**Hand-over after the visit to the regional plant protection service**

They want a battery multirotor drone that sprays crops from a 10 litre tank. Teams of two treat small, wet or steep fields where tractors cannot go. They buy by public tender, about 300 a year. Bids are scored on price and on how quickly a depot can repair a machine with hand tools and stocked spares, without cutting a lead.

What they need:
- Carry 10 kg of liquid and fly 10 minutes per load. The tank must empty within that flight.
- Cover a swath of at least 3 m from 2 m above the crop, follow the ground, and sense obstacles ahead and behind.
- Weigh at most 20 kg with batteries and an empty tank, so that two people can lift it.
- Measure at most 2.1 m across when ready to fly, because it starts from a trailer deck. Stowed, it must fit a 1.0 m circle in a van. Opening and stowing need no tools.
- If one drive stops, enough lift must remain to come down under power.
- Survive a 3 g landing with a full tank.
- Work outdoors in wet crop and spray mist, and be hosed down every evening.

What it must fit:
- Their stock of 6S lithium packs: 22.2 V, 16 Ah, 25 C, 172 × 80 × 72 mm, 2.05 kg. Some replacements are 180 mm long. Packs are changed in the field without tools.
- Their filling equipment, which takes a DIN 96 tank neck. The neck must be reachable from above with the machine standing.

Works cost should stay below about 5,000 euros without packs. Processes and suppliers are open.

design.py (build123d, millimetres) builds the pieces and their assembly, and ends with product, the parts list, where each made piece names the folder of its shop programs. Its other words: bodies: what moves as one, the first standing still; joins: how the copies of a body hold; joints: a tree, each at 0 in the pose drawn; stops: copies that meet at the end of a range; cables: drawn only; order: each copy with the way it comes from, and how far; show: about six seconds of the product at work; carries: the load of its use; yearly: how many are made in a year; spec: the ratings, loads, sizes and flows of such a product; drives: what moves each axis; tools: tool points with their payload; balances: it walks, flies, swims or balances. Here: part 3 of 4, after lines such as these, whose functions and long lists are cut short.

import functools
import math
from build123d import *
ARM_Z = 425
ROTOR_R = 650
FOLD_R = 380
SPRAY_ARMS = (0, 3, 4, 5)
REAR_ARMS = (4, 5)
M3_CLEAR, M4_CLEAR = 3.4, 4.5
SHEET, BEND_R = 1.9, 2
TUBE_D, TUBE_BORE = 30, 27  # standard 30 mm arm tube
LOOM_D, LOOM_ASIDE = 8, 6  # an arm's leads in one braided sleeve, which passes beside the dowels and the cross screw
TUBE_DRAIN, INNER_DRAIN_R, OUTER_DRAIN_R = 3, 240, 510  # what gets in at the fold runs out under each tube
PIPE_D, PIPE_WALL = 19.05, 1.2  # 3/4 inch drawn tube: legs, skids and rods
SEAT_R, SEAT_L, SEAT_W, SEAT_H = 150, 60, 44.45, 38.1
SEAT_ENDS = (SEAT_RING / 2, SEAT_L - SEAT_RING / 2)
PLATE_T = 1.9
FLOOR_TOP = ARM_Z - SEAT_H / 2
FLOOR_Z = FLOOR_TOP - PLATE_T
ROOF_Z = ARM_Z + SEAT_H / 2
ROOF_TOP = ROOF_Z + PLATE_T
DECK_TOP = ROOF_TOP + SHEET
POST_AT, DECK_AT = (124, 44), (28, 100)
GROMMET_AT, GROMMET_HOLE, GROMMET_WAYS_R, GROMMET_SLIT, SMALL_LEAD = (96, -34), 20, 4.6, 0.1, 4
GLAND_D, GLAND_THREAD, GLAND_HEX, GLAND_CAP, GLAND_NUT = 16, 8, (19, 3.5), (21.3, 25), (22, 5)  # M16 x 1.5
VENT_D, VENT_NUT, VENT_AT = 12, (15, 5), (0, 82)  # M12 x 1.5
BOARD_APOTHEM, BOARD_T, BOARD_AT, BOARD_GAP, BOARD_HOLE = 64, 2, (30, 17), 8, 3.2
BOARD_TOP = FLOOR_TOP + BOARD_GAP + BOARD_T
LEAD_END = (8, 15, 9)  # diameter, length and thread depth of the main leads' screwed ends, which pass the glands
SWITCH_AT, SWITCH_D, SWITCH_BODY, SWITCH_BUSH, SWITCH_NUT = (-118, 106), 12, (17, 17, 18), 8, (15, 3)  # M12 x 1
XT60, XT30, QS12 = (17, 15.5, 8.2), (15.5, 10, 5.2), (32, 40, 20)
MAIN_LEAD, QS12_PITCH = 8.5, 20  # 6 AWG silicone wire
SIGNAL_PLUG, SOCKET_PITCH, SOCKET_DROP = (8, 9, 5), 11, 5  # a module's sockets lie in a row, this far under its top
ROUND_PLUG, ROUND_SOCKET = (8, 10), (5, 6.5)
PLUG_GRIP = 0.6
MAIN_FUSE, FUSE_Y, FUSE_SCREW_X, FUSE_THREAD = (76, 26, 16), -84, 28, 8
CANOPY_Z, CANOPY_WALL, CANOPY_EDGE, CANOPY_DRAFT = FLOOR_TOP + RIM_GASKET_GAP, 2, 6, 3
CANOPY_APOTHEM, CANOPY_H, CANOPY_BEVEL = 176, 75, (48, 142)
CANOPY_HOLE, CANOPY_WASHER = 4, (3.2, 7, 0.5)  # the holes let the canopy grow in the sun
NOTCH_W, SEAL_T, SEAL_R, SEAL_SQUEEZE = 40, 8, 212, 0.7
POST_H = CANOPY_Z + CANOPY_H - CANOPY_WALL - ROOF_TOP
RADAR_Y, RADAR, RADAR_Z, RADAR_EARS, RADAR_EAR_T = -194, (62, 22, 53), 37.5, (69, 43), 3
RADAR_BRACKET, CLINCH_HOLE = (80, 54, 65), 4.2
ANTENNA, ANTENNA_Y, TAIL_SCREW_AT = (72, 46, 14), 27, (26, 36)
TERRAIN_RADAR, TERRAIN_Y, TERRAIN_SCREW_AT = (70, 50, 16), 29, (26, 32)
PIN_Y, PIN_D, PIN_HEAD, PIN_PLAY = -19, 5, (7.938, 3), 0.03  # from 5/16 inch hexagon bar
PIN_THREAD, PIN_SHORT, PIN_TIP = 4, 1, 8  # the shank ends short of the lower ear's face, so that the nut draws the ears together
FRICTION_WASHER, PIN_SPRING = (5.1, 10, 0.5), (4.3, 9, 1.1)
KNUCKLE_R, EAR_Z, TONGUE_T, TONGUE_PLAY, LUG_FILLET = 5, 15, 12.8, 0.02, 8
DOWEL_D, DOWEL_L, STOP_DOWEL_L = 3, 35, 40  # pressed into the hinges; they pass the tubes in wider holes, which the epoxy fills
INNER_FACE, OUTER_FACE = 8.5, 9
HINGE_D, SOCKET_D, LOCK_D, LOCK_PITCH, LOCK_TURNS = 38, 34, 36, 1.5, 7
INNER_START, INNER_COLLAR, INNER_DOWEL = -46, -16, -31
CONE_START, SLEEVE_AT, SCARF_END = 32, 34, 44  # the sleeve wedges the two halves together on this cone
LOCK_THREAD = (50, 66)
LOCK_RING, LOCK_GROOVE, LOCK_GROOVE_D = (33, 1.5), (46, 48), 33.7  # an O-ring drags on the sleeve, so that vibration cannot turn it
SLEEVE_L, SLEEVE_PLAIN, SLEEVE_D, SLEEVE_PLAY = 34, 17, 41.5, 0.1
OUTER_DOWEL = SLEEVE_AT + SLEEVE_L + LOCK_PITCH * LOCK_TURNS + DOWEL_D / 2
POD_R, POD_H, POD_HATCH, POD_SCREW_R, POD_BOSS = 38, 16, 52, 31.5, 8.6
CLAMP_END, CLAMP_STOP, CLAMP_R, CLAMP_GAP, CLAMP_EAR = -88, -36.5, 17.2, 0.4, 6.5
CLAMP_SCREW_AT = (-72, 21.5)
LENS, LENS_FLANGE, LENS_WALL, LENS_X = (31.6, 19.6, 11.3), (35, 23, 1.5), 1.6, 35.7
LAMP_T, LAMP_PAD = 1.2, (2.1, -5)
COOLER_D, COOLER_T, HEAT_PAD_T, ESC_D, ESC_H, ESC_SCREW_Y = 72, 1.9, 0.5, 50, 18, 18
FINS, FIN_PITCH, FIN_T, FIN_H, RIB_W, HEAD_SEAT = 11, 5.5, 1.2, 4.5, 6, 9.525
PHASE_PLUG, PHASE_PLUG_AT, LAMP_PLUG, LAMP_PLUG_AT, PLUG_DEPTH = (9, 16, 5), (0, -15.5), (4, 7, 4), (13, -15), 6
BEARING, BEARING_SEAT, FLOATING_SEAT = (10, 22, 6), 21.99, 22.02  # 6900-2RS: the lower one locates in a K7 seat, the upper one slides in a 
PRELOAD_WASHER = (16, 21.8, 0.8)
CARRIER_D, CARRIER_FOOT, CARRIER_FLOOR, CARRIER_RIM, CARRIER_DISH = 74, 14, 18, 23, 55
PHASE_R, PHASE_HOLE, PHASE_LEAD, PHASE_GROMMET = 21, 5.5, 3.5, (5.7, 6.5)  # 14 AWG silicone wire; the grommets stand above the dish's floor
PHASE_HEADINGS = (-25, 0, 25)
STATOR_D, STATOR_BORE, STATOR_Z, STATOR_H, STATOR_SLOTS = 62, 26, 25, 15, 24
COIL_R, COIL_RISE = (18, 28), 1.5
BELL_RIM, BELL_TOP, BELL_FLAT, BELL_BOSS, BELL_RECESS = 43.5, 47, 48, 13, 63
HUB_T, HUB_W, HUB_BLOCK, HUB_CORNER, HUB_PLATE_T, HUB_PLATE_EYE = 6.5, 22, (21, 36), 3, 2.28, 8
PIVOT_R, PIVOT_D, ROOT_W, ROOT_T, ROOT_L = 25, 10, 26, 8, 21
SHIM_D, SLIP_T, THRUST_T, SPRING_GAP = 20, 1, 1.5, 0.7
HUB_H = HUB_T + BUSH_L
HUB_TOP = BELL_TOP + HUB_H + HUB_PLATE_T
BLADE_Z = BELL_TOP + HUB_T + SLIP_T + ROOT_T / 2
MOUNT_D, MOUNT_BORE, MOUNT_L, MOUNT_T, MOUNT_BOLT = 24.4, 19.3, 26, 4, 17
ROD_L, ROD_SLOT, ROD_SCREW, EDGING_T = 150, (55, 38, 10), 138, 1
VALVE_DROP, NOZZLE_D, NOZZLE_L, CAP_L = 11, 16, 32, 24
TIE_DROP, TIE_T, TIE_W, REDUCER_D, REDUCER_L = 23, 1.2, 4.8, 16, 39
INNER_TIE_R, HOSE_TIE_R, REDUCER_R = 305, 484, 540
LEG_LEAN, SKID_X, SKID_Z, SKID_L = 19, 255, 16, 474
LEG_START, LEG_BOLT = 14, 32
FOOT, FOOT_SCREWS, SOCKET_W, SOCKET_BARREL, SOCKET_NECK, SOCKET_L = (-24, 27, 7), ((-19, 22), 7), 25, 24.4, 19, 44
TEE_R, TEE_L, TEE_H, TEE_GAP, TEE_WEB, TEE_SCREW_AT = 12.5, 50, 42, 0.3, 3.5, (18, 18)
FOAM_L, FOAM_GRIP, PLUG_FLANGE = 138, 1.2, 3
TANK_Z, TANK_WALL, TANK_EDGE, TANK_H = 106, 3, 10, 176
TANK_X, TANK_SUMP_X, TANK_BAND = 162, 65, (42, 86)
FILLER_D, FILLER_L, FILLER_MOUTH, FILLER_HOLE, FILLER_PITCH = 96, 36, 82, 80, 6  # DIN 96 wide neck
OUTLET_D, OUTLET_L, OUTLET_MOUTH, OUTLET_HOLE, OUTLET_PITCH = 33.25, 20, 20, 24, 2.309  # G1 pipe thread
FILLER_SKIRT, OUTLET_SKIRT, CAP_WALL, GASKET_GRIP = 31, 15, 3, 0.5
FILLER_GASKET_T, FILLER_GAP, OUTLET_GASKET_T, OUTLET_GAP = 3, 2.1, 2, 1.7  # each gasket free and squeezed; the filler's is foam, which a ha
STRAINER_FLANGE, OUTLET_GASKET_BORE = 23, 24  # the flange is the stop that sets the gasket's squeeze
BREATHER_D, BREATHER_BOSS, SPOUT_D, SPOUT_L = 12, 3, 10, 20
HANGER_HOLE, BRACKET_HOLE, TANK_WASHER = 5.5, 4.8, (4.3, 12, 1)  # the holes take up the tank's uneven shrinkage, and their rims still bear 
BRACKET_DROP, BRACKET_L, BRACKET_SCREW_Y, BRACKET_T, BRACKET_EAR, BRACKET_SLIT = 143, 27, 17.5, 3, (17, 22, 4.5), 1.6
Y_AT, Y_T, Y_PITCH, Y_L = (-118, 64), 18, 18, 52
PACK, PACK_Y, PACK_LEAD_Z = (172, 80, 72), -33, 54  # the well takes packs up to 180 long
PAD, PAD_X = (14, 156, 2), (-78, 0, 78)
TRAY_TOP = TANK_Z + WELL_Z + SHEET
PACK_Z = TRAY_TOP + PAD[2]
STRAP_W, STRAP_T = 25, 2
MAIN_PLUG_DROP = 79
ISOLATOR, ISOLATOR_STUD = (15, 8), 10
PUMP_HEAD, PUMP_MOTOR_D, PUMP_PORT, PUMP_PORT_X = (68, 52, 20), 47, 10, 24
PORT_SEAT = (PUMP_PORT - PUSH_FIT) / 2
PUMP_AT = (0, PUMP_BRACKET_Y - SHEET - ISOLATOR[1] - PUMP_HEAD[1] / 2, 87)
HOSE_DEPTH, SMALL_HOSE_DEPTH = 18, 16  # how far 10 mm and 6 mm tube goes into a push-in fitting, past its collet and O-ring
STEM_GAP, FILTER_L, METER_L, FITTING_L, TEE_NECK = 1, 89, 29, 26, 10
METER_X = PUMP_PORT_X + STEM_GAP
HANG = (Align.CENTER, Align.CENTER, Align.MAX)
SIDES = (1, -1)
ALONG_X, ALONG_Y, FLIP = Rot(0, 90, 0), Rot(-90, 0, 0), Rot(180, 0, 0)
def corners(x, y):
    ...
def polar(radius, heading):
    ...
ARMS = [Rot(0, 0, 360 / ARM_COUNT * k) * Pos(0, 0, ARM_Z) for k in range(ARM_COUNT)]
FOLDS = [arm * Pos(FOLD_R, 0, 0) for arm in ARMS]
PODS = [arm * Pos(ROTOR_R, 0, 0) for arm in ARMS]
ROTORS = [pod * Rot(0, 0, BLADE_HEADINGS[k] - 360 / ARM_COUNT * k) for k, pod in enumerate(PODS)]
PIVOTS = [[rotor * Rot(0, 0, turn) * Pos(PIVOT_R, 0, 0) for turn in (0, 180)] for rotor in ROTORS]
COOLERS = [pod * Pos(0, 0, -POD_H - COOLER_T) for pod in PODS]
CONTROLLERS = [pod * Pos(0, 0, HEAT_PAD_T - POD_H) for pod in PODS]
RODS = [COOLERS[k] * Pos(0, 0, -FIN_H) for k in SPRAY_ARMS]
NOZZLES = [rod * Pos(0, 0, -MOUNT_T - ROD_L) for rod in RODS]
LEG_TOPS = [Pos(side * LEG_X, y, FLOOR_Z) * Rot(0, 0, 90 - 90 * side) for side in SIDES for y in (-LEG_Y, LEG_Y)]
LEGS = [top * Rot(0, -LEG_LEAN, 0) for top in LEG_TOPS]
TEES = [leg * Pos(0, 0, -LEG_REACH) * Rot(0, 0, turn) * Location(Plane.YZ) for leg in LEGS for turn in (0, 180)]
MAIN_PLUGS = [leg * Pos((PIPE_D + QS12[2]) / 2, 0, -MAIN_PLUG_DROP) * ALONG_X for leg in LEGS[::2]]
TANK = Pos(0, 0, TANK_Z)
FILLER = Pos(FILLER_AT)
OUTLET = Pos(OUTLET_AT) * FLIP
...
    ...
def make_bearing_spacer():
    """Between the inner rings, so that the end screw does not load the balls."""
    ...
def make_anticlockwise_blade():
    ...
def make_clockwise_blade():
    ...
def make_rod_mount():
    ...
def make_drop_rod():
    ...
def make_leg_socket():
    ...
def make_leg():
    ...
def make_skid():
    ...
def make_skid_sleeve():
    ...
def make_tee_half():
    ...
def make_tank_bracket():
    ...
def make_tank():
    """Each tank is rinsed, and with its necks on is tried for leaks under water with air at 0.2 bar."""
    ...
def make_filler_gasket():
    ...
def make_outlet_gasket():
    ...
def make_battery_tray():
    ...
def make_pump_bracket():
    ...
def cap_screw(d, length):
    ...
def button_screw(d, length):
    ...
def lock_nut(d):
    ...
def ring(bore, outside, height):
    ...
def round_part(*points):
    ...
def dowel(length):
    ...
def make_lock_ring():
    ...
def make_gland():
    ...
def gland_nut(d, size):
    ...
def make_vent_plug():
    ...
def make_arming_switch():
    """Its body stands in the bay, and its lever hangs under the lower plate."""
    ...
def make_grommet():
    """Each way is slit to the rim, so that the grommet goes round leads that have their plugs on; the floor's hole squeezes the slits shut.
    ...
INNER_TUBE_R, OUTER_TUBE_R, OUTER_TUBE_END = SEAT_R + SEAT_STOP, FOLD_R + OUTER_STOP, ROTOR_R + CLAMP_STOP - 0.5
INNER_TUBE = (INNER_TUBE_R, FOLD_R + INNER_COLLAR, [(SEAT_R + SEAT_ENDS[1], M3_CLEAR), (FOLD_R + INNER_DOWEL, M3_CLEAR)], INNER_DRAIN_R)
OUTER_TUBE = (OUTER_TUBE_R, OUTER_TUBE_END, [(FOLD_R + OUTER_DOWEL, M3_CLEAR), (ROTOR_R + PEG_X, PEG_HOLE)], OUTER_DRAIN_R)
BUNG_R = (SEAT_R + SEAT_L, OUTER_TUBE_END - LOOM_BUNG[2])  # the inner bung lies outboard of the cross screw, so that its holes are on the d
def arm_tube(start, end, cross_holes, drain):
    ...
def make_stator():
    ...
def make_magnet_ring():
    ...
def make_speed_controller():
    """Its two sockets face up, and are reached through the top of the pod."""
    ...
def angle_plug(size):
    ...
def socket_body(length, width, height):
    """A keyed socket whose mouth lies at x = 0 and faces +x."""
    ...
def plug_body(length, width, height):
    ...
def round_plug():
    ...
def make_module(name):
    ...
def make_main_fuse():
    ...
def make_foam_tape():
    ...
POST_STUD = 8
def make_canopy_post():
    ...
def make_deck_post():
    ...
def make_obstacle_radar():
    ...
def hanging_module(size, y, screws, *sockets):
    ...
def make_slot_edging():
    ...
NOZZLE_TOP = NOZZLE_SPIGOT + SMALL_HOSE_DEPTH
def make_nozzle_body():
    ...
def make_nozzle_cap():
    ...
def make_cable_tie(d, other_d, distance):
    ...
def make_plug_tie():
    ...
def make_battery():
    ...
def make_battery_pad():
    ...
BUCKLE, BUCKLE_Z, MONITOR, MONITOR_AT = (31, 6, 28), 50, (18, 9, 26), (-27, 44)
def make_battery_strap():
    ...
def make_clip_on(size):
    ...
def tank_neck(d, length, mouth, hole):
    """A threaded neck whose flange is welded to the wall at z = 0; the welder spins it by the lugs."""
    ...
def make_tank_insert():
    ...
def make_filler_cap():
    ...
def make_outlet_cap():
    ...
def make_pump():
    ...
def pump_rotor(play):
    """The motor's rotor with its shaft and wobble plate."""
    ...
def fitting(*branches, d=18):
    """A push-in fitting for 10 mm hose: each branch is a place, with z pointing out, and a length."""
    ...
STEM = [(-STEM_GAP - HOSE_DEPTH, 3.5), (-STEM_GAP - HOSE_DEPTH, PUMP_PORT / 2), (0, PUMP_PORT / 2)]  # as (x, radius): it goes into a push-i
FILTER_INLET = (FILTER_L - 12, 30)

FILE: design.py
def make_hose_tee():
    with BuildPart() as tee:
        revolve(Pos(-TEE_NECK, 0, 0) * half_section((STEM[0][0], 0), *STEM[1:], (0, 7), (TEE_NECK / 2, 7), (TEE_NECK / 2, 0)), Axis.X)
        add(fitting((ALONG_X, FITTING_L), (ALONG_Y, FITTING_L), d=20))
        holes([ALONG_X], 7, TEE_NECK - STEM[0][0])
    return tee.part


def make_suction_filter():
    with BuildPart() as body:
        revolve(half_section(*STEM, (0, 8), (27, 8), (33, 14), (67, 14), (67, 12), (FILTER_L - 2, 12), (FILTER_L, 10), (FILTER_L, 0), (FILTER_L - 3, 0), (FILTER_L - 3, 9), (35, 9), (29, 3.5)), Axis.X)
        inlet = Pos(FILTER_INLET[0], -FILTER_INLET[1], 0) * Rot(90, 0, 0)
        with Locations(inlet):
            Cylinder(8, FILTER_INLET[1] - 10, align=HANG)
        holes([inlet], PUMP_PORT, HOSE_DEPTH)
        holes([inlet], 7, FILTER_INLET[1])
    return body.part


def make_flow_meter():
    with BuildPart() as meter:
        revolve(half_section(*STEM, (0, 8), (8, 8), (10, 11), (METER_L - 2, 11), (METER_L, 9), (METER_L, PORT_SEAT), (METER_L - HOSE_DEPTH, PORT_SEAT), (METER_L - HOSE_DEPTH, 3.5)), Axis.X)
    return meter.part


def make_y_fitting():
    """Its flat side lies on x = 0; the inlet points down."""
    with BuildPart() as body:
        with BuildSketch(Plane.XY.offset(-8)), Locations((Y_T / 2, 0)):
            SlotCenterToCenter(Y_PITCH, Y_T, rotation=90)
        extrude(amount=Y_L / 2 + 8)
        with Locations((Y_T / 2, 0, 0)):
            Cylinder(Y_T / 2 - 0.1, Y_L / 2, align=HANG)
        outlets, inlet = [(Y_T / 2, side * Y_PITCH / 2, Y_L / 2) for side in SIDES], Pos(Y_T / 2, 0, -Y_L / 2) * FLIP
        holes([*outlets, inlet], PUMP_PORT, HOSE_DEPTH)
        holes(outlets, 7, Y_L / 2 + 5)
        with Locations((Y_T / 2, 0, -3.2)):
            Box(6, Y_PITCH, 3.4, align=HANG, mode=Mode.SUBTRACT)
            Cylinder(3.2, Y_L / 2, align=HANG, mode=Mode.SUBTRACT)
        holes([Pos(Y_T, 0, 0) * ALONG_X], M4_CLEAR, Y_T)
    return body.part


if __name__ == "__main__":
    m3x6, m3x8, m3x10, m3x14, m3x20, m3x30 = (button_screw(3, length) for length in (6, 8, 10, 14, 20, 30))
    m4x10, m4x25, m4x40, m6x10 = (button_screw(*size) for size in ((4, 10), (4, 25), (4, 40), (6, 10)))
    cap3x8, cap3x10, cap3x25, cap3x30, cap3x40, cap4x20, cap4x50 = (cap_screw(*size) for size in ((3, 8), (3, 10), (3, 25), (3, 30), (3, 40), (4, 20), (4, 50)))
    nut, m4_nut, canopy_washer, tank_washer = lock_nut(3), lock_nut(4), ring(*CANOPY_WASHER), ring(*TANK_WASHER)
    clinch_nut = round_part((1.5, -0.9), (CLINCH_HOLE / 2, -0.9), (CLINCH_HOLE / 2, 0), (3.15, 0), (3.15, 1.5), (1.5, 1.5))
    standoff, seat, seal, post = make_standoff(), make_arm_seat(), make_root_seal(), make_canopy_post()
    pillar, flank_gasket, nose_gasket, bung = make_leg_pillar(), make_flank_gasket(), make_nose_gasket(), make_loom_bung()
    grommet, gland, deck_post, guide, signal_plug = make_grommet(), make_gland(), make_deck_post(), make_loom_guide(), plug_body(*SIGNAL_PLUG)
    inner_tube, outer_tube = arm_tube(*INNER_TUBE), arm_tube(*OUTER_TUBE)
    inner_hinge, outer_hinge, pin, sleeve, lock_ring = make_inner_hinge(), make_outer_hinge(), make_hinge_pin(), make_lock_sleeve(), make_lock_ring()
    friction_washer, pin_spring, hinge_dowel, stop_dowel = ring(*FRICTION_WASHER), ring(*PIN_SPRING), dowel(DOWEL_L), dowel(STOP_DOWEL_L)
    heat_pad, phase_plug, lamp_plug, preload_washer = make_heat_pad(), angle_plug(PHASE_PLUG), angle_plug(LAMP_PLUG), ring(*PRELOAD_WASHER)
    shell, lens, lamp, cooler, controller = make_pod_shell(), make_lamp_lens(), make_lamp_board(), make_cooling_plate(), make_speed_controller()
    carrier, stator, magnets, bell, shaft = make_stator_carrier(), make_stator(), make_magnet_ring(), make_rotor_bell(), make_motor_shaft()
    inner_ring, outer_ring, end_washer = ring(BEARING[0], 13.8, BEARING[2]), ring(14.3, *BEARING[1:]), ring(6.4, 12, 1.6)
    bush = ring(PHASE_LEAD, *PHASE_GROMMET)
    hub, hub_plate, blade_bush, bearing_spacer = make_propeller_hub(), make_hub_plate(), make_blade_bush(), make_bearing_spacer()
    left_blade, right_blade = make_anticlockwise_blade(), make_clockwise_blade()
    slip_washer, thrust_washer, blade_spring = (ring(PIVOT_D + 0.2, SHIM_D, height) for height in (SLIP_T, THRUST_T, SPRING_GAP))
    mount, rod, nozzle, nozzle_cap = make_rod_mount(), make_drop_rod(), make_nozzle_body(), make_nozzle_cap()
    fan_tip = round_part((1.5, -8), (7.9, -8), (7.9, -12), (5, -12), (5, -CAP_L - 3), (3, -CAP_L - 6), (0.6, -CAP_L - 6))
    step = REDUCER_L - SMALL_HOSE_DEPTH
    reducer = round_part((5, 0), (REDUCER_D / 2, 0), (REDUCER_D / 2, step + 2), (6, step + 4), (6, REDUCER_L), (3, REDUCER_L), (3, step), (2, step), (2, HOSE_DEPTH), (5, HOSE_DEPTH))
    tie, plug_tie = make_cable_tie(TUBE_D, REDUCER_D, TIE_DROP), make_plug_tie()
    socket, leg, skid, tee, foam, bracket = make_leg_socket(), make_leg(), make_skid(), make_tee_half(), make_skid_sleeve(), make_tank_bracket()
    skid_plug = round_part((0, PLUG_FLANGE), (PIPE_D / 2 - 1, PLUG_FLANGE), (PIPE_D / 2, 1), (PIPE_D / 2, 0), (PIPE_D / 2 - PIPE_WALL + 0.3, 0), (PIPE_D / 2 - PIPE_WALL + 0.3, -10), (6.5, -12), (6.5, 0), (0, 0))
    insert = make_tank_insert()
    breather = round_part((2, -3), (7, -3), (8.5, 0), (BREATHER_D / 2, 0), (BREATHER_D / 2, CAP_WALL + BREATHER_BOSS), (8.5, CAP_WALL + BREATHER_BOSS), (8.5, CAP_WALL + 7), (7, CAP_WALL + 9), (2, CAP_WALL + 9))
    strainer = round_part((8, 0), (STRAINER_FLANGE / 2, 0), (STRAINER_FLANGE / 2, -OUTLET_GAP), (OUTLET_MOUTH / 2 - 0.3, -OUTLET_GAP), (OUTLET_MOUTH / 2 - 0.3, -8), (8, -36), (2, -36), (2, -35), (7.2, -35), (8, -8))
    radar_bracket, radar = make_radar_bracket(), make_obstacle_radar()
    spacer, tape, edging = ring(3.2, 7, BOARD_GAP), make_foam_tape(), make_slot_edging()
    isolator = round_part((0, -ISOLATOR_STUD), (2, -ISOLATOR_STUD), (2, 0), (ISOLATOR[0] / 2, 0), (ISOLATOR[0] / 2, ISOLATOR[1]), (2, ISOLATOR[1]), (2, ISOLATOR[1] + ISOLATOR_STUD), (0, ISOLATOR[1] + ISOLATOR_STUD))
    xt60, xt30, qs12 = ((socket_body(*size), plug_body(*size)) for size in (XT60, XT30, QS12))
    battery, pad, y_fitting = make_battery(), make_battery_pad(), make_y_fitting()
    lead_end = round_part((0, -LEAD_END[1]), (LEAD_END[0] / 2, -LEAD_END[1]), (LEAD_END[0] / 2, 0), (2, 0), (2, -LEAD_END[2]), (0, -LEAD_END[2]))

    assembly = Compound(children=[
        Pos(0, 0, FLOOR_Z) * make_lower_plate(),  # Lower plate-1
        Pos(0, 0, ROOF_Z) * make_upper_plate(),  # Upper plate-1
        Pos(0, 0, ROOF_TOP) * make_avionics_deck(),  # Avionics deck-1
        Pos(0, 0, CANOPY_Z) * make_canopy(),  # Canopy-1
        *[Pos(0, 0, FLOOR_TOP) * Rot(0, 0, turn) * flank_gasket for turn in (0, 120, 180, 300)],  # Flank gasket
        *[Pos(0, 0, FLOOR_TOP) * Rot(0, 0, turn) * nose_gasket for turn in (0, 180)],  # Nose gasket
        *[Pos(*at, FLOOR_TOP) * standoff for at in STANDOFFS],  # Standoff
        *[Pos(*at, FLOOR_Z) * FLIP * cap3x10 for at in STANDOFFS],  # Standoff screw
        *[Pos(*at, DECK_TOP) * cap3x10 for at in DECK_SCREWS],  # Deck screw
        *[Pos(*at, ROOF_TOP) * post for at in corners(*POST_AT)],  # Canopy post
        *[Pos(*at, CANOPY_Z + CANOPY_H) * canopy_washer for at in corners(*POST_AT)],  # Canopy washer
        *[Pos(*at, CANOPY_Z + CANOPY_H + CANOPY_WASHER[2]) * m3x8 for at in corners(*POST_AT)],  # Canopy screw
        *[Pos(*at, FLOOR_Z) * grommet for at in GROMMETS],  # Grommet
        *[Pos(*at, FLOOR_Z) * FLIP * gland for at in GLANDS],  # Cable gland
        Pos(*VENT_AT, FLOOR_Z) * FLIP * make_vent_plug(),  # Vent plug-1
        *[Pos(*at, FLOOR_TOP) * gland_nut(GLAND_D, GLAND_NUT) for at in GLANDS],  # Gland nut
        Pos(*VENT_AT, FLOOR_TOP) * gland_nut(VENT_D, VENT_NUT),  # Vent nut-1
        Pos(*SWITCH_AT, FLOOR_TOP) * make_arming_switch(),  # Arming switch-1
        Pos(*SWITCH_AT, FLOOR_Z) * FLIP * gland_nut(SWITCH_D, SWITCH_NUT),  # Switch nut-1
        *[place * seat for place in SEATS],  # Arm seat
        *[place * Pos(*at, FLOOR_Z - ARM_Z) * FLIP * cap3x8 for place in SEATS for at in SEAT_SCREWS],  # Lower seat screw
        *[place * Pos(*at, ROOF_TOP - ARM_Z) * cap3x8 for place in SEATS for at in SEAT_SCREWS[2:]],  # Upper seat screw
        *[place * Pos(*at, ROOF_TOP - ARM_Z) * cap3x30 for place in SEATS for at in SEAT_SCREWS[:2]],  # Pinch screw
        *[place * Pos(SEAT_ENDS[1], 0, SEAT_H / 2) * cap3x40 for place in SEATS],  # Seat cross screw
        *[arm * Pos(SEAL_R, 0, 0) * Location(Plane.YZ) * seal for arm in ARMS],  # Root seal
        *[arm * Pos(INNER_TUBE_R, 0, 0) * inner_tube for arm in ARMS],  # Inner tube
        *[fold * inner_hinge for fold in FOLDS],  # Inner hinge
        *[fold * outer_hinge for fold in FOLDS],  # Outer hinge

        *[fold * Pos(0, PIN_Y, EAR_Z) * pin for fold in FOLDS],  # Hinge pin
        *[fold * Pos(0, PIN_Y, 0) * Rot(turn, 0, 0) * Pos(0, 0, TONGUE_T / 2) * friction_washer for fold in FOLDS for turn in (0, 180)],  # Friction washer
        *[fold * Pos(0, PIN_Y, -EAR_Z) * FLIP * pin_spring for fold in FOLDS],  # Pin spring
        *[fold * Pos(0, PIN_Y, -EAR_Z - PIN_SPRING[2]) * FLIP * m4_nut for fold in FOLDS],  # Pin nut
        *[fold * Pos(INNER_DOWEL, 0, -DOWEL_L / 2) * hinge_dowel for fold in FOLDS],  # Hinge dowel
        *[fold * Pos(OUTER_DOWEL, 0, -STOP_DOWEL_L / 2) * stop_dowel for fold in FOLDS],  # Stop dowel
        *[fold * Pos(sum(LOCK_GROOVE) / 2, 0, 0) * ALONG_X * lock_ring for fold in FOLDS],  # Lock ring
        *[fold * Pos(SLEEVE_AT, 0, 0) * ALONG_X * sleeve for fold in FOLDS],  # Lock sleeve
        *[arm * Pos(OUTER_TUBE_R, 0, 0) * outer_tube for arm in ARMS],  # Outer tube
        *[fold * place * guide for fold in FOLDS for place in GUIDES],  # Loom guide
        *[arm * Pos(r, 0, 0) * ALONG_X * Rot(0, 0, turn) * bung for arm in ARMS for r, turn in zip(BUNG_R, (0, 90))],  # Loom bung
        *[pod * Rot(turn, 0, 0) * shell for pod in PODS for turn in (0, 180)],  # Pod shell
        *[pod * Pos(CLAMP_SCREW_AT[0], side * CLAMP_SCREW_AT[1], CLAMP_GAP + CLAMP_EAR) * m3x20 for pod in PODS for side in SIDES],  # Clamp screw
        *[pod * Pos(CLAMP_SCREW_AT[0], side * CLAMP_SCREW_AT[1], -CLAMP_GAP - CLAMP_EAR) * FLIP * nut for pod in PODS for side in SIDES],  # Clamp nut
        *[place * lens for place in LAMPS],  # Lamp lens
        *[place * Pos(0, 0, -LAMP_T) * lamp for place in LAMPS],  # Lamp board
        *[place * cooler for place in COOLERS],  # Cooling plate
        *[place * Pos(0, 0, COOLER_T) * heat_pad for place in COOLERS],  # Heat pad
        *[place * controller for place in CONTROLLERS],  # Speed controller
        *[place * Pos(*PHASE_PLUG_AT, ESC_H) * phase_plug for place in CONTROLLERS],  # Phase plug
        *[place * Pos(*LAMP_PLUG_AT, ESC_H) * lamp_plug for place in CONTROLLERS],  # Lamp plug
        *[place * Pos(at) * FLIP * m4x40 for place in COOLERS for at in POD_SCREWS],  # Pod screw
        *[place * Pos(at) * FLIP * m3x8 for place in COOLERS for at in ESC_SCREWS],  # Controller screw
        *[pod * carrier for pod in PODS],  # Stator carrier
        *[pod * Pos(*polar(PHASE_R, heading), CARRIER_FOOT) * bush for pod in PODS for heading in PHASE_HEADINGS],  # Phase lead grommet
        *[pod * stator for pod in PODS],  # Motor stator
        *[place * outer_ring for place in BEARINGS],  # Bearing outer ring
        *[place * FLIP * preload_washer for place in BEARINGS[1::2]],  # Preload washer
        *[place * inner_ring for place in BEARINGS],  # Bearing inner ring
        *[rotor * Pos(0, 0, CARRIER_FOOT + BEARING[2]) * bearing_spacer for rotor in ROTORS],  # Bearing spacer
        *[rotor * magnets for rotor in ROTORS],  # Magnet ring
        *[rotor * bell for rotor in ROTORS],  # Rotor bell
        *[rotor * shaft for rotor in ROTORS],  # Motor shaft
        *[rotor * Pos(0, 0, CARRIER_FOOT) * FLIP * end_washer for rotor in ROTORS],  # End washer
        *[rotor * Pos(0, 0, CARRIER_FOOT - 1.6) * FLIP * m6x10 for rotor in ROTORS],  # End screw, thread lock
        *[rotor * Pos(0, 0, BELL_TOP) * hub for rotor in ROTORS],  # Propeller hub
        *[rotor * Pos(0, 0, BELL_TOP + HUB_H) * hub_plate for rotor in ROTORS],  # Hub plate
        *[rotor * Pos(*at, HUB_TOP) * cap3x25 for rotor in ROTORS for at in HUB_SCREWS],  # Hub screw, thread lock
        *[pivot * Pos(0, 0, HUB_TOP) * cap4x20 for pair in PIVOTS for pivot in pair],  # Blade screw, thread lock
        *[pivot * Pos(0, 0, BELL_TOP + HUB_T) * blade_bush for pair in PIVOTS for pivot in pair],  # Blade bush
        *[pivot * Pos(0, 0, BELL_TOP + HUB_T) * slip_washer for pair in PIVOTS for pivot in pair],  # Slip washer
        *[pivot * Pos(0, 0, BLADE_Z + ROOT_T / 2) * thrust_washer for pair in PIVOTS for pivot in pair],  # Thrust washer
        *[pivot * Pos(0, 0, BLADE_Z + ROOT_T / 2 + THRUST_T) * blade_spring for pair in PIVOTS for pivot in pair],  # Blade spring
        *[pivot * Pos(0, 0, BLADE_Z) * left_blade for pair in PIVOTS[0::2] for pivot in pair],  # Anticlockwise blade
        *[pivot * Pos(0, 0, BLADE_Z) * right_blade for pair in PIVOTS[1::2] for pivot in pair],  # Clockwise blade
        *[place * mount for place in RODS],  # Rod mount
        *[place * Pos(*at, -MOUNT_T) * FLIP * m3x10 for place in RODS for at in MOUNT_SCREWS],  # Mount screw
        *[place * Pos(0, 0, -MOUNT_T) * rod for place in RODS],  # Drop rod
        *[place * Pos(0, 0, -MOUNT_T - ROD_SLOT[0]) * edging for place in RODS],  # Slot grommet
        *[place * Pos(MOUNT_D / 2, 0, -MOUNT_BOLT) * ALONG_X * m3x30 for place in RODS],  # Rod bolt
        *[place * Pos(-MOUNT_D / 2, 0, -MOUNT_BOLT) * Rot(0, -90, 0) * nut for place in RODS],  # Rod nut
        *[place * nozzle for place in NOZZLES],  # Nozzle body
        *[place * Pos(0, -PIPE_D / 2, ROD_L - ROD_SCREW) * Rot(90, 0, 0) * m3x6 for place in NOZZLES],  # Nozzle screw
        *[place * Pos(0, 0, -NOZZLE_L) * nozzle_cap for place in NOZZLES],  # Nozzle cap
        *[place * Pos(0, 0, -NOZZLE_L) * fan_tip for place in NOZZLES],  # Fan tip
        *[ARMS[k] * Pos(REDUCER_R - REDUCER_L / 2, 0, -TIE_DROP) * ALONG_X * reducer for k in SPRAY_ARMS],  # Hose reducer
        *[place * Location(Plane.YZ) * tie for place in TIES],  # Cable tie
        *[place * socket for place in LEGS],  # Leg socket
        *[top * Pos(0, 0, PLATE_T) * pillar for top in LEG_TOPS],  # Leg pillar
        *[Pos(*at, ROOF_TOP) * cap4x50 for at in LEG_SCREWS],  # Socket screw
        *[place * Pos(0, 0, -LEG_START) * leg for place in LEGS],  # Leg
        *[place * Pos(0, SOCKET_BARREL / 2, -LEG_BOLT) * ALONG_Y * m3x30 for place in LEGS],  # Leg bolt
        *[place * Pos(0, -SOCKET_BARREL / 2, -LEG_BOLT) * Rot(90, 0, 0) * nut for place in LEGS],  # Leg nut
        *[Pos(side * SKID_X, SKID_L / 2, SKID_Z) * Rot(0, -side * LEG_LEAN, 0) * ALONG_Y * skid for side in SIDES],  # Skid
        *[place * tee for place in TEES],  # Tee half
        *[place * Pos(side * TEE_SCREW_AT[0], TEE_SCREW_AT[1], TEE_GAP + TEE_WEB) * m3x14 for place in TEES[0::2] for side in SIDES],  # Tee screw
        *[place * Pos(side * TEE_SCREW_AT[0], TEE_SCREW_AT[1], TEE_GAP + TEE_WEB) * nut for place in TEES[1::2] for side in SIDES],  # Tee nut
        *[Pos(side * SKID_X, end * SKID_L / 2, SKID_Z) * Rot(-90 * end, 0, 0) * foam for side in SIDES for end in SIDES],  # Skid sleeve
        *[Pos(side * SKID_X, end * SKID_L / 2, SKID_Z) * Rot(-90 * end, 0, 0) * skid_plug for side in SIDES for end in SIDES],  # Skid plug
        TANK * make_tank(),  # Tank-1
        *[place * insert for place in INSERTS],  # Tank insert
        *[place * Pos(0, 0, -BRACKET_DROP) * bracket for place in LEGS],  # Tank bracket
        *[place * Pos(BRACKET_EAR[0], -BRACKET_SLIT / 2 - BRACKET_EAR[2], -BRACKET_DROP) * Rot(90, 0, 0) * cap3x10 for place in LEGS],  # Bracket pinch screw
        *[place * Pos(0, 0, BRACKET_T) * m4x10 for place in BRACKET_INSERTS],  # Bracket screw
        TANK * FILLER * tank_neck(FILLER_D, FILLER_L, FILLER_MOUTH, FILLER_HOLE),  # Filler neck-1
        TANK * OUTLET * tank_neck(OUTLET_D, OUTLET_L, OUTLET_MOUTH, OUTLET_HOLE),  # Outlet neck-1
        FILLER_CAP * make_filler_cap(),  # Filler cap-1
        FILLER_CAP * Pos(0, 0, -FILLER_GASKET_T) * make_filler_gasket(),  # Filler gasket-1
        FILLER_CAP * breather,  # Breather-1
        OUTLET_CAP * make_outlet_cap(),  # Outlet cap-1
        OUTLET_CAP * Pos(0, 0, -OUTLET_GASKET_T) * make_outlet_gasket(),  # Outlet gasket-1
        OUTLET_CAP * strainer,  # Strainer-1
        ELBOW * fitting((FLIP, FITTING_L), (Rot(0, -90, 0), FITTING_L)),  # Outlet elbow-1
        PUMP_HANGER * make_pump_bracket(),  # Pump bracket-1
        *[place * Pos(0, 0, SHEET) * tank_washer for place in PUMP_INSERTS],  # Hanger washer
        *[place * Pos(0, 0, SHEET + TANK_WASHER[2]) * m4x10 for place in PUMP_INSERTS],  # Hanger screw
        *[PUMP_HANGER * Pos(x, -SHEET, z) * Rot(90, 0, 0) * isolator for x, z in ISOLATORS],  # Pump isolator
        *[PUMP_HANGER * Pos(x, 0, z) * ALONG_Y * m4_nut for x, z in ISOLATORS],  # Isolator nut
        PUMP * make_pump(),  # Pump-1
        PUMP * pump_rotor(0),  # Pump rotor-1
        PUMP * Pos(-METER_X, 0, 0) * Rot(0, 0, 180) * make_suction_filter(),  # Suction filter-1
        PUMP * Pos(METER_X, 0, 0) * make_flow_meter(),  # Flow meter-1
        TEE * make_hose_tee(),  # Hose tee-1
        *[place * y_fitting for place in Y_FITTINGS],  # Y fitting
        *[place * Pos(Y_T, 0, 0) * ALONG_X * m4x25 for place in Y_FITTINGS],  # Y fitting screw
        Pos(0, 0, TRAY_TOP) * make_battery_tray(),  # Battery tray-1
        *[PACKS * Pos(x, 0, 0) * pad for x in PAD_X],  # Battery pad
        *[Pos(*at, TRAY_TOP) * tank_washer for at in TRAY_SCREWS],  # Tray washer
        *[Pos(*at, TRAY_TOP + TANK_WASHER[2]) * m4x10 for at in TRAY_SCREWS],  # Tray screw
        *[PACKS * Pos(0, side * PACK[1] / 2, 0) * battery for side in SIDES],  # Battery
        PACKS * make_battery_strap(),  # Battery strap-1
        PACKS * Pos(0, -PACK[1] - STRAP_T, BUCKLE_Z) * make_clip_on(BUCKLE),  # Strap buckle-1
        PACKS * Pos(MONITOR_AT[0], -PACK[1], MONITOR_AT[1]) * make_clip_on(MONITOR),  # Cell monitor-1
        *[place * qs12[0] for place in MAIN_PLUGS],  # Battery socket
        *[place * qs12[1] for place in MAIN_PLUGS],  # Battery plug
        *[place * Pos(0, 0, QS12[0] / 2 - MAIN_PLUG_DROP) * plug_tie for place in LEGS[::2]],  # Socket tie
        FUSE * make_main_fuse(),  # Main fuse-1
        *[FUSE * Pos(*at, PLATE_T) * cap3x8 for at in FUSE_SCREWS],  # Fuse screw
        Pos(0, 0, FLOOR_TOP + BOARD_GAP) * make_distribution_board(),  # Distribution board-1
        *[Pos(*at, FLOOR_TOP) * spacer for at in corners(*BOARD_AT)],  # Board spacer
        *[Pos(*at, FLOOR_Z) * FLIP * m3x20 for at in corners(*BOARD_AT)],  # Board screw
        *[Pos(*at, BOARD_TOP) * deck_post for at in corners(*BOARD_AT)],  # Deck post
        *[Pos(*at, BOARD_TOP - BOARD_T) * lead_end for at in GLANDS],  # Main lead end
        *[Pos(*at, BOARD_TOP) * pin_spring for at in GLANDS],  # Main lead spring
        *[Pos(*at, BOARD_TOP + PIN_SPRING[2]) * m4x10 for at in GLANDS],  # Main lead screw
        *[place * xt60[0] for place in ARM_SOCKETS],  # Arm socket
        *[place * xt60[1] for place in ARM_SOCKETS],  # Arm plug
        *[place * xt30[0] for place in AUX_SOCKETS],  # Auxiliary socket
        *[place * xt30[1] for place in AUX_SOCKETS],  # Auxiliary plug
        *[Pos(at) * tape for _, at, *_ in MODULES.values()],  # Foam tape
        Pos(MODULES["Flight controller"][1]) * make_module("Flight controller"),  # Flight controller-1
        Pos(MODULES["Satellite receiver"][1]) * make_module("Satellite receiver"),  # Satellite receiver-1
        Pos(MODULES["Bus hub"][1]) * make_module("Bus hub"),  # Bus hub-1
        Pos(MODULES["Power module"][1]) * make_module("Power module"),  # Power module-1
        Pos(MODULES["Radio"][1]) * make_module("Radio"),  # Radio-1
        *[place * signal_plug for place in SIGNAL_SOCKETS.values()],  # Signal plug
        ANTENNA_SOCKET * round_plug(),  # Antenna plug-1
        *[end * radar_bracket for end in (TAIL, NOSE)],  # Radar bracket
        *[end * Pos(0, -SHEET, RADAR_Z) * radar for end in (TAIL, NOSE)],  # Obstacle radar
        *[end * Pos(x, -SHEET - RADAR_EAR_T, z) * Rot(90, 0, 0) * m3x8 for end in (TAIL, NOSE) for x, z in RADAR_SCREWS],  # Radar screw
        *[end * Pos(x, 0, z) * ALONG_Y * clinch_nut for end in (TAIL, NOSE) for x, z in RADAR_SCREWS],  # Radar nut
        TAIL * Pos(0, 0, -SHEET) * hanging_module(ANTENNA, ANTENNA_Y, TAIL_SCREWS),  # Radio antenna-1
        *[TAIL * Pos(*at, PLATE_T) * cap3x10 for at in TAIL_SCREWS],  # Tail screw
        *[NOSE * Pos(*at, PLATE_T) * cap3x10 for at in TAIL_SCREWS],  # Nose screw
        *[NOSE * Pos(*at, -SHEET) * FLIP * nut for at in TAIL_SCREWS],  # Nose nut
        CHIN * make_chin_bracket(),  # Chin bracket-1
        *[place * Pos(0, 0, SHEET) * tank_washer for place in CHIN_INSERTS],  # Chin washer
        *[place * Pos(0, 0, SHEET + TANK_WASHER[2]) * m4x10 for place in CHIN_INSERTS],  # Chin screw
        CHIN * Pos(0, 0, -SHEET) * hanging_module(TERRAIN_RADAR, TERRAIN_Y, TERRAIN_SCREWS, TERRAIN_SOCKET),  # Terrain radar-1
        RADAR_SOCKET * round_plug(),  # Radar plug-1
        *[CHIN * Pos(at) * m3x8 for at in TERRAIN_SCREWS],  # Terrain screw
    ])


# ---- Cables and hoses
def run(d, finish, *stretches):
    """A cable through stretches (body, place, corner points). Its corners are rounded to 3.4 diameters; two that lie close share the straight between them."""
    points = [(body, (place * Pos(at)).position) for body, place, some in stretches for at in some]
    straights = [b - a for (_, a), (_, b) in zip(points, points[1:])]
    ways = [straight.normalized() for straight in straights]
    wanted = [0, *[3.4 * d * math.tan(math.radians(before.get_angle(after)) / 2) for before, after in zip(ways, ways[1:])], 0]
    shares = [min(1, 0.98 * straight.length / max(a + b, 0.01)) for straight, a, b in zip(straights, wanted, wanted[1:])]
    through = [(*points[0], ways[0])]
    for (body, at), before, after, full, share in zip(points[1:], ways, ways[1:], wanted[1:], map(min, shares, shares[1:])):
        back = full * share
        through += [(body, at - before * back, before), (body, at + after * back, after)] if back > 0.5 else [(body, at, after)]
    through.append((*points[-1], ways[-1]))
    return {"d": d, "finish": finish, "through": [[body, [round(v, 2) for v in at], [round(v, 3) for v in way]] for body, at, way in through]}


HERE = Pos()
RED, BLACK, BRAID, ORANGE, GREY = "#b3261e rubber", "black rubber", "black fabric", "#e8a248 plastic", "#d8d8d8 plastic"


def plugged(module, lead, straight):
    """A lead's end in its signal plug, and its first corner."""
    return [tuple((SIGNAL_SOCKETS[module, lead] * Pos(PLUG_GRIP * SIGNAL_PLUG[0] + out, 0, 0)).position) for out in (0, straight)]


def slack(start, end, heading, steps):
    """The loom lies round a tube's wall in steps of 60 degrees. The two coils of an arm hold 56 mm, of which the fold draws 42 over the guides' shoes."""
    radii = [LOOM_ASIDE, 8, *[10.5] * (steps - 3), 8, LOOM_ASIDE]
    return [(start + (end - start) * i / steps, *polar(radius, heading - 60 * i)) for i, radius in enumerate(radii)]


def arm_cables(k):
    arm, outer = ARMS[k], f"arm {k + 1}"
    plug, fork, top = (BOARD_APOTHEM + PLUG_GRIP * XT60[0], BOARD_TOP + XT60[2] / 2 - ARM_Z), 120, HEAT_PAD_T + ESC_H - POD_H
    leads = [run(4.2, colour, ("frame", arm, [(plug[0], way * 3.6, plug[1]), (90, way * 3.6, plug[1]), (fork - 12, way * 2.1, -1), (fork, way * 2.1, -1)])) for way, colour in ((1, RED), (-1, BLACK))]
    inner_coil, outer_coil = slack(BUNG_R[0] + 12, FOLD_R - 19, 180, 10), slack(BUNG_R[1] - 4, FOLD_R + 50, 270, 12)
    leads.append(run(LOOM_D, BRAID, ("frame", arm, [(fork, 0, 0), (INNER_TUBE_R, 0, 0), (SEAT_R + SEAT_L / 2, -LOOM_ASIDE, 0), *inner_coil, (FOLD_R + INNER_FACE, LOOM_ASIDE, 0)]),
                     (outer, arm, [(FOLD_R + 20, LOOM_ASIDE, 0), *outer_coil[::-1], (ROTOR_R - ESC_D / 2, 0, -LOOM_ASIDE)])))
    start, corner = plugged("Flight controller", outer, 22)
    leads.append(run(2.4, GREY, ("frame", HERE, [start, corner, (*corner[:2], ARM_Z + 7)]), ("frame", arm, [(fork - 22, 0, 5), (fork, 0, 2.6)])))
    # The motor's leads lie in a loop on the controller, so that it can be held 45 mm above the pod while its plug goes in
    x, z = -PHASE_PLUG[0] / 2, top + PHASE_LEAD / 2
    for pin, radius, bend, heading in zip((1, 0, -1), (11, 16, 21), (6, 8, 8), PHASE_HEADINGS):
        y = PHASE_PLUG_AT[1] + 5 * pin
        loop = [(x + u, y + radius + v, z) for u, v in (polar(radius / math.cos(math.radians(22.5)), 247.5 - 45 * i) for i in range(4))]
        leads.append(run(PHASE_LEAD, BLACK, (outer, PODS[k], [(x, y, z), *loop, (bend, y + 2 * radius, z), *[(*polar(PHASE_R, heading), up) for up in (z, STATOR_Z - COIL_RISE)]])))
    x, y = LAMP_PLUG_AT
    leads += [run(1.2, colour, (outer, PODS[k], [(x + LAMP_PLUG[0] / 2, y + way, top + 2), (22, y + way, top + 2), (29 - way, -9, top + 2), (29 - way, 4, top + 2), (27, way * LAMP_PAD[0], LAMP_PAD[1]),
                                                 (LENS_X - LAMP_T, way * LAMP_PAD[0], LAMP_PAD[1])])) for way, colour in ((1, RED), (-1, BLACK))]
    return leads


def arm_hoses(k):
    arm, outer, side = ARMS[k], f"arm {k + 1}", math.copysign(1, PODS[k].position.X)
    x, z = side * (TANK_X + Y_T / 2), TANK_Z + Y_AT[1] + Y_L / 2
    if k in REAR_ARMS:
        y = Y_AT[0] - Y_PITCH / 2
        start, under = [(x, y, z), (x, y, z + 30), (side * 158, y - 14, 340), (side * 152, -175, 385)], [(255, 0, -30), (280, 0, -TIE_DROP), (325, 0, -TIE_DROP), (352, 0, -33)]
    else:
        y = Y_AT[0] + Y_PITCH / 2
        start, under = [(x, y, z), (x, y, z + 30), (side * 130, -114, 300), (side * 106, -100, 355)], [(104, -side * 22, -68), (185, 0, -66), (360, 0, -45)]
    feed = run(10, ORANGE, ("frame", HERE, start), ("frame", arm, under), (outer, arm, [(440, 0, -33), (466, 0, -31), (HOSE_TIE_R - 2, 0, -TIE_DROP - 0.5), (REDUCER_R - REDUCER_L / 2, 0, -TIE_DROP)]))
    slot = -POD_H - COOLER_T - FIN_H - MOUNT_T - ROD_SLOT[0]
    drop = run(6, ORANGE, (outer, arm, [(REDUCER_R + REDUCER_L / 2, 0, -TIE_DROP), (ROTOR_R - 62, 0, -TIE_DROP - 2), (ROTOR_R - 22, 0, slot + 26), (ROTOR_R, 0, slot - 18)]),
               (outer, NOZZLES[SPRAY_ARMS.index(k)], [(0, 0, NOZZLE_TOP)]))
    return [feed, drop]

def frame_cables():
    def frame(d, finish, *points):
        return run(d, finish, ("frame", HERE, points))

    def at(place, *point):
        return tuple((place * Pos(point)).position)

    def through_floor(side, i):
        x, y = side * GROMMET_AT[0] + GROMMET_WAYS[i][0], GROMMET_AT[1] + GROMMET_WAYS[i][1]
        return (x, y, 426), (x, y, 384)

    leads, pole, grip = [], QS12_PITCH / 2, PLUG_GRIP * QS12[0]
    # Both packs have plus on the same pole of their plugs. The right socket's plus goes to the board and its minus to the fuse; the left one's plus to the fuse and its minus to the board.
    sags = {1: [(110, (176, -8, 288), 30), (110, (196, -27, 296), 27)], -1: [(-97, (-153, -146, 294), 35), (-102, (-180, -112, 271), 16)]}
    for side, plug, (x, y) in zip(SIDES, MAIN_PLUGS, GLANDS):
        for way, colour, (out, sag, drop) in zip(SIDES, (RED, BLACK), sags[side]):
            start = (PACK_Y + side * PACK[1] / 2 - 20 + side * way * 4.5, PACK_Z + PACK_LEAD_Z)
            leads.append(frame(MAIN_LEAD, colour, (side * PACK[0] / 2, *start), (out, *start), sag, at(plug, grip + drop, way * pole, 0), at(plug, grip, way * pole, 0)))
        # A socket's two leads run as a pair to the middle, so that they span no loop
        to_board, to_fuse = (RED, BLACK)[::side]
        end = at(FUSE, side * MAIN_FUSE[0] / 2, 0, -MAIN_FUSE[2] / 2)
        leads.append(frame(MAIN_LEAD, to_board, at(plug, -QS12[0], pole * side, 0), at(plug, -QS12[0] - 27, pole * side, 0), (side * 156, -128, 395), (side * 91, -132, 388), (side * 51, -90, 356),
                           (x, y, 349), (x, y, BOARD_TOP - BOARD_T - LEAD_END[1])))
        leads.append(frame(MAIN_LEAD, to_fuse, at(plug, -QS12[0], -pole * side, 0), at(plug, -QS12[0] - 22, -pole * side, 0), (side * 128, -120, 389), (side * 90, -110, 396), (side * 62, *end[1:]), end))
    (power, pump), grip = AUX_SOCKETS, PLUG_GRIP * XT30[0]
    controller, hub, module, radio = (functools.partial(plugged, name) for name in ("Flight controller", "Bus hub", "Power module", "Radio"))
    (length, _, height), (x, _, z), *_ = MODULES["Power module"]
    inlet = (x - length / 2, 2 * SOCKET_PITCH - 1, z + height - SOCKET_DROP)
    leads.append(frame(3.5, BLACK, at(power, grip, 0, 0), at(power, grip + 14, 0, 0), (80, 40, 444), (82, *inlet[1:]), inlet))
    leads.append(frame(2.4, BLACK, *module("5 V", 20), *controller("5 V", 20)[::-1]))
    leads.append(frame(2.4, BLACK, *module("radio", 14), (50, 11, 470), (-50, 0, 470), *radio("12 V", 14)[::-1]))
    leads.append(frame(2.4, BLACK, *module("hub", 14), (48, -60, 456), *hub("12 V", 18)[::-1]))
    leads.append(frame(2.4, GREY, *radio("controller", 20), *controller("radio", 28)[::-1]))
    leads.append(frame(2.4, GREY, *hub("controller", 18), *controller("hub", 20)[::-1]))
    (d, _, height), (_, y, z), *_ = MODULES["Satellite receiver"]
    leads.append(frame(2.4, BLACK, (d / 2, y, z + height / 2), (d / 2 + 21, y, z + height / 2), *controller("receiver", 20)[::-1]))
    leads.append(frame(2.4, BLACK, *controller("arming switch", 14), (-58, 62, 462), (-72, 66, 438), (*SWITCH_AT, 434), (*SWITCH_AT, FLOOR_TOP + SWITCH_BODY[2])))
    pump_x, pump_y = -PUMP_HEAD[0] / 2, PUMP_AT[1]
    down = [(-135, -34, 338), (-148, -34, 292), (-176, -40, 200), (-170, -94, 128), (-125, -144, 98), (-60, pump_y - 8, 112)]
    leads.append(frame(SMALL_LEAD, BLACK, at(pump, grip, 0, 0), at(pump, grip + 14, 0, 0), (-92, 16, 438), *through_floor(-1, 0), *down, (pump_x, pump_y - 2, 116)))
    leads.append(frame(SMALL_LEAD, BLACK, *controller("pump", 32), (-70, -50, 436), *through_floor(-1, 1), *[(x - 4, y - 5, z - 3) for x, y, z in down], (pump_x, pump_y - 6, 112)))
    antenna = at(TAIL, -20, ANTENNA_Y + ANTENNA[1] / 2, -SHEET - ANTENNA[2] / 2)
    leads.append(frame(SMALL_LEAD, BLACK, *[at(ANTENNA_SOCKET, ROUND_PLUG[1] + out, 0, 0) for out in (0, 16)], (-74, -16, 432), *through_floor(-1, 2), (-80, -70, 374), (-66, -116, 378), (-20, -122, antenna[2]), antenna))
    leads.append(frame(SMALL_LEAD, BLACK, *controller("flow meter", 32), (62, -26, 430), *through_floor(1, 0), (100, -28, 345), (128, -36, 325), (148, -30, 292), (176, -40, 200),
                       (169, -106, 139), (50, pump_y, 115), at(PUMP, METER_X + 18, 0, 11)))
    port = (RADAR[0] / 2, -SHEET - RADAR[1] / 2, RADAR_Z + 5)
    leads.append(frame(SMALL_LEAD, BLACK, *hub("tail radar", 36), (72, -76, 454), (78, -56, 430), *through_floor(1, 2), (88, -60, 374), (84, -120, 374), (82, -200, 388), (60, -207, 412),
                       at(TAIL, port[0] + 19, port[1], port[2] - 3), at(TAIL, *port)))
    leads.append(frame(SMALL_LEAD, BLACK, *hub("nose radar", 27), (60, -72, 454), (66, -44, 430), *through_floor(1, 1), (84, 0, 384), (84, 200, 390), (60, 207, 412),
                       at(NOSE, -port[0] - 19, port[1], port[2] - 3), at(NOSE, -port[0], *port[1:])))
    leads.append(frame(SMALL_LEAD, BLACK, at(NOSE, *port), at(NOSE, port[0] + 19, port[1], port[2] - 3), (-60, 208, 400), (-78, 214, 350), *[at(RADAR_SOCKET, ROUND_PLUG[1] + out, 0, 0) for out in (50, 0)]))
    x, y, z = at(PACKS, MONITOR_AT[0] - MONITOR[0] / 2, -PACK[1] - MONITOR[1] / 2, MONITOR_AT[1])
    for colour, up in ((RED, 1), (BLACK, -1)):  # the balance lead
        leads.append(frame(1.6, colour, (x, y, z + up), (-PACK[0] / 2 - 7, y, z + up), (-PACK[0] / 2 - 7, y + 16, z + up), (-PACK[0] / 2, y + 16, z + up)))
    y_x, y_z = TANK_X + Y_T / 2, TANK_Z + Y_AT[1] - Y_L / 2
    inlet = (-METER_X - FILTER_INLET[0], PUMP_AT[1] + FILTER_INLET[1], PUMP_AT[2])
    leads.append(frame(10, ORANGE, at(ELBOW, -FITTING_L, 0, 0), (inlet[0], ELBOW.position.Y, ELBOW.position.Z), (inlet[0], inlet[1] + 25, inlet[2]), inlet))
    leads.append(frame(10, ORANGE, at(TEE, FITTING_L, 0, 0), at(TEE, FITTING_L + 14, 0, 0), (y_x, Y_AT[0], 68), (y_x, Y_AT[0], y_z)))
    leads.append(frame(10, ORANGE, at(TEE, 0, FITTING_L, 0), at(TEE, 0, FITTING_L + 30, 0), (20, -70, 42), (-30, -110, 33), (-90, Y_AT[0], 40), (-150, Y_AT[0], 78), (-y_x, Y_AT[0], 125), (-y_x, Y_AT[0], y_z)))
    return leads


# ---- The product
def made(name, material, finish, **more):
    return {name: {"folder": name.lower().replace(" ", "_"), "material": material, "finish": finish, **more}}


def bought(name, what, finish, material, grams, **more):
    return {name: {"bought": what, "finish": finish, "material": material, "grams": grams, **more}}


def standard(what, *names):
    return {name: {"bought": what, "finish": "stainless steel"} for name in names}


def carbon_tube(name, grams, start, end, cross_holes, drain):
    """Tube makers sell it cut to length and drilled in one jig, so that all holes lie in one plane within 0.1."""
    drilled = " and ".join(f"{d:g} at {r - start:g}" for r, d in cross_holes)
    return bought(name, f"carbon fibre tube {TUBE_D} x {TUBE_BORE}, {end - start:g} long, jig-drilled by its maker in one plane: through {drilled}, one wall {TUBE_DRAIN} at {drain - start:g}", "#2b2d31 plastic", "carbon fibre", grams)


def thread(male, d, pitch, start, end):
    return {"male": male, "d": d, "pitch": pitch, "from": list(start), "to": list(end)}


def copies(name, count, first=1):
    return [f"{name}-{n}" for n in range(first, first + count)]


def of(k, *names, each=1):
    """The copies that belong to the k-th arm, leg or rod."""
    return [copy for name in names for copy in copies(name, each, each * k + 1)]


def point(place, *at):
    return [round(v, 3) for v in (place * Pos(at)).position]


def way(place, *along):
    return [round(v, 6) for v in (place * Pos(along)).position - place.position]


def blades(k):
    return of(k // 2, "Clockwise blade" if k % 2 else "Anticlockwise blade", each=2)


def put(what, along=None, travel=40, **more):
    return {"put": [what] if isinstance(what, str) else what, **({"from": along, "travel": travel} if along else {}), **more}


UP, DOWN, FORWARD, REAR = [0, 0, 1], [0, 0, -1], [0, 1, 0], [0, -1, 0]
ALUMINIUM, SHEET_ALLOY, NYLON, ANODISED, DARK = "aluminium 6061-T6", "aluminium 5052-H32", "PA6-GF30", "#202226 anodised", "#26282c plastic"
TANK_WHITE = "#ecebdf plastic"
CASTING = "aluminium A380"
PUMP_UNIT = "diaphragm pump with brushless motor 48 V 60 W and driver, 5 L/min, 0.35 MPa, 10 mm push-in ports, IP67"
VENTED_CAP = "screw cap DIN 96 with breather valve"
MOTOR_KIT = "frameless outrunner motor 6215, 180 rpm/V, 44 V, 24 slots 28 poles, sensorless, 14 AWG leads"
PIECES = {
    **made("Lower plate", ALUMINIUM, ANODISED), **made("Upper plate", ALUMINIUM, ANODISED), **made("Avionics deck", SHEET_ALLOY, ANODISED), **made("Loom guide", "ASA", DARK),
    **made("Leg pillar", "aluminium 6063-T6", ANODISED), **made("Flank gasket", "foam", "black rubber"), **made("Nose gasket", "foam", "black rubber"), **made("Loom bung", "foam", "black rubber"),
    **made("Canopy", "ASA", "#f4f6f8 plastic"), **made("Standoff", ALUMINIUM, "#a3201c anodised"), **made("Arm seat", ALUMINIUM, ANODISED), **made("Root seal", "rubber EPDM", "black rubber"),
    **made("Inner hinge", ALUMINIUM, ANODISED), **made("Hinge pin", "stainless steel 303", "stainless steel", threads=[thread(True, PIN_THREAD, 0.7, (0, 0, PIN_END), (0, 0, PIN_SHOULDER - 1.5))]),
    **made("Outer hinge", ALUMINIUM, ANODISED, threads=[thread(True, LOCK_D, LOCK_PITCH, (LOCK_THREAD[1], 0, 0), (LOCK_THREAD[0], 0, 0))]),
    **made("Lock sleeve", ALUMINIUM, ANODISED, threads=[thread(False, LOCK_D, LOCK_PITCH, (0, 0, SLEEVE_L), (0, 0, SLEEVE_PLAIN))]),
    **made("Pod shell", CASTING, "#26282c paint"), **made("Lamp lens", "PC", "#d9f7e8 plastic"), **made("Lamp board", "FR4", "white plastic"), **made("Cooling plate", "aluminium 6063-T6", ANODISED),
    **made("Heat pad", "silicone", "grey rubber"),
    **made("Stator carrier", ALUMINIUM, ANODISED), **made("Rotor bell", ALUMINIUM, ANODISED), **made("Motor shaft", "stainless steel 420", "stainless steel"),
    **made("Propeller hub", "aluminium 7075-T6", ANODISED), **made("Hub plate", ALUMINIUM, ANODISED),
    **made("Blade bush", "stainless steel 303", "stainless steel"), **made("Bearing spacer", "stainless steel 303", "stainless steel"),
    **made("Anticlockwise blade", NYLON, "#3c3f47 plastic"), **made("Clockwise blade", NYLON, "#3c3f47 plastic"),
    **made("Rod mount", NYLON, DARK), **made("Drop rod", ALUMINIUM, ANODISED),
    **made("Leg socket", ALUMINIUM, ANODISED), **made("Leg", ALUMINIUM, ANODISED), **made("Skid", ALUMINIUM, ANODISED), **made("Tee half", NYLON, DARK), **made("Skid sleeve", "foam", "black rubber"),
    **made("Tank", "HDPE", TANK_WHITE), **made("Tank bracket", "aluminium 6063-T6", ANODISED), **made("Chin bracket", SHEET_ALLOY, ANODISED),
    **made("Filler gasket", "foam", "black rubber"), **made("Outlet gasket", "rubber FKM", "black rubber"),
    **made("Battery tray", SHEET_ALLOY, ANODISED), **made("Pump bracket", SHEET_ALLOY, ANODISED), **made("Radar bracket", SHEET_ALLOY, ANODISED), **made("Distribution board", "FR4", "green plastic"),
    **standard("ISO4762 M3x8", "Lower seat screw", "Upper seat screw", "Fuse screw"), **standard("ISO4762 M3x10", "Standoff screw", "Deck screw", "Bracket pinch screw", "Tail screw", "Nose screw"),
    **standard("ISO4762 M3x25", "Hub screw, thread lock"), **standard("ISO4762 M3x30", "Pinch screw"), **standard("ISO4762 M4x50", "Socket screw"),
    **standard("ISO7380 M3x6", "Nozzle screw"), **standard("ISO7380 M3x8", "Canopy screw", "Controller screw", "Radar screw", "Terrain screw"), **standard("ISO7380 M3x10", "Mount screw"),
    **standard("ISO7380 M3x14", "Tee screw"), **standard("ISO7380 M3x20", "Clamp screw", "Board screw"), **standard("ISO7380 M3x30", "Rod bolt", "Leg bolt"), **standard("ISO4762 M3x40", "Seat cross screw"),
    **standard("ISO7380 M4x10", "Hanger screw", "Tray screw", "Chin screw", "Bracket screw", "Main lead screw"), **standard("ISO7380 M4x25", "Y fitting screw"),
    **standard("ISO7380 M4x40", "Pod screw"), **standard("ISO7380 M6x10", "End screw, thread lock"), **standard("ISO7089 M6", "End washer"),
    **standard("ISO2338 3x35", "Hinge dowel"), **standard("ISO2338 3x40", "Stop dowel"), "Lock ring": {"bought": "ORING 33x1.5", "material": "rubber FKM"}, "Cable gland": {"bought": "GLAND M16", "finish": "black plastic"},
    **standard("ISO10511 M3", "Nose nut", "Clamp nut", "Rod nut", "Leg nut", "Tee nut"), **standard("BEARING 6900", "Bearing outer ring", "Bearing inner ring"),
    **standard("ISO4762 M4x20", "Blade screw, thread lock"), **standard("ISO10511 M4", "Isolator nut", "Pin nut"), **standard("CLINCH M3", "Radar nut"), "Canopy washer": {"bought": "NYLON M3"},
    **bought("Slip washer", "PTFE shim washer 10.2 x 20 x 1", "white plastic", "PTFE", 0.5), **bought("Thrust washer", "steel-backed PTFE thrust washer 10.2 x 20 x 1.5", "stainless steel", "stainless steel 304", 2.5),
    **bought("Blade spring", "disc spring DIN 2093 20 x 10.2 x 0.5, free height 1.15, 245 N at 0.7", "stainless steel", "stainless spring steel 301", 0.9),
    **bought("Preload washer", "wave spring washer 16 x 21.8 x 0.2 for a 22 mm bearing, free height 1.6, 40 N/mm", "stainless steel", "stainless spring steel 301", 0.3),
    **bought("Pin spring", "conical spring washer DIN 6796 4.3 x 9 x 1, free height 1.3", "stainless steel", "stainless spring steel 301", 0.4),
    **bought("Main lead spring", "conical spring washer DIN 6796 4.3 x 9 x 1, free height 1.3", "stainless steel", "stainless spring steel 301", 0.4),
    **bought("Main lead end", "tinned brass lead end 8 x 15 with M4 thread and solder cup for 6 AWG, supplied on its lead", "brass", "brass C360", 4, threads=[thread(False, 4, 0.7, (0, 0, 0), (0, 0, -LEAD_END[2]))]),
    **bought("Friction washer", "bronze friction washer 5.1 x 10 x 0.5", "bronze", "phosphor bronze", 0.3),
    **carbon_tube("Inner tube", 45, *INNER_TUBE), **carbon_tube("Outer tube", 37, *OUTER_TUBE),
    **bought("Motor stator", MOTOR_KIT, "copper", "electrical steel M270-35A", 195), **bought("Magnet ring", MOTOR_KIT, "#2a2c31 paint", "steel C45", 88),
    **bought("Speed controller", "potted motor driver (ESC) 80 A, 6 to 12 cells, field oriented, with current limit, phase socket and 12 V lamp socket", ANODISED, ALUMINIUM, 75,
             threads=[thread(False, 3, 0.5, (*at, 0), (*at, 7)) for at in ESC_SCREWS]),
    **bought("Phase plug", "sealed three-pole angle plug 45 A, 90 A peak", "#f0b90b plastic", "PA6", 4), **bought("Lamp plug", "sealed two-pole angle plug 2 A", "white plastic", "PA6", 0.3),
    **bought("Canopy post", "hexagon spacer M3 x 35, male-female", "aluminium", ALUMINIUM, 3, threads=[thread(True, 3, 0.5, (0, 0, 0), (0, 0, -POST_STUD)), thread(False, 3, 0.5, (0, 0, POST_H), (0, 0, POST_H - 8))]),
    **bought("Phase lead grommet", "sleeve grommet 3.5 x 5.5 x 6.5", "black rubber", "silicone", 0.1), **bought("Battery pad", "self-adhesive rubber strip 14 x 156 x 2", "black rubber", "rubber EPDM", 5),
    **bought("Grommet", "split sealing grommet for a 20 mm hole and three 4 mm leads with plugs, IP65", "black rubber", "rubber EPDM", 3), **bought("Board spacer", "round spacer 3.2 x 7 x 8", "aluminium", ALUMINIUM, 0.7),
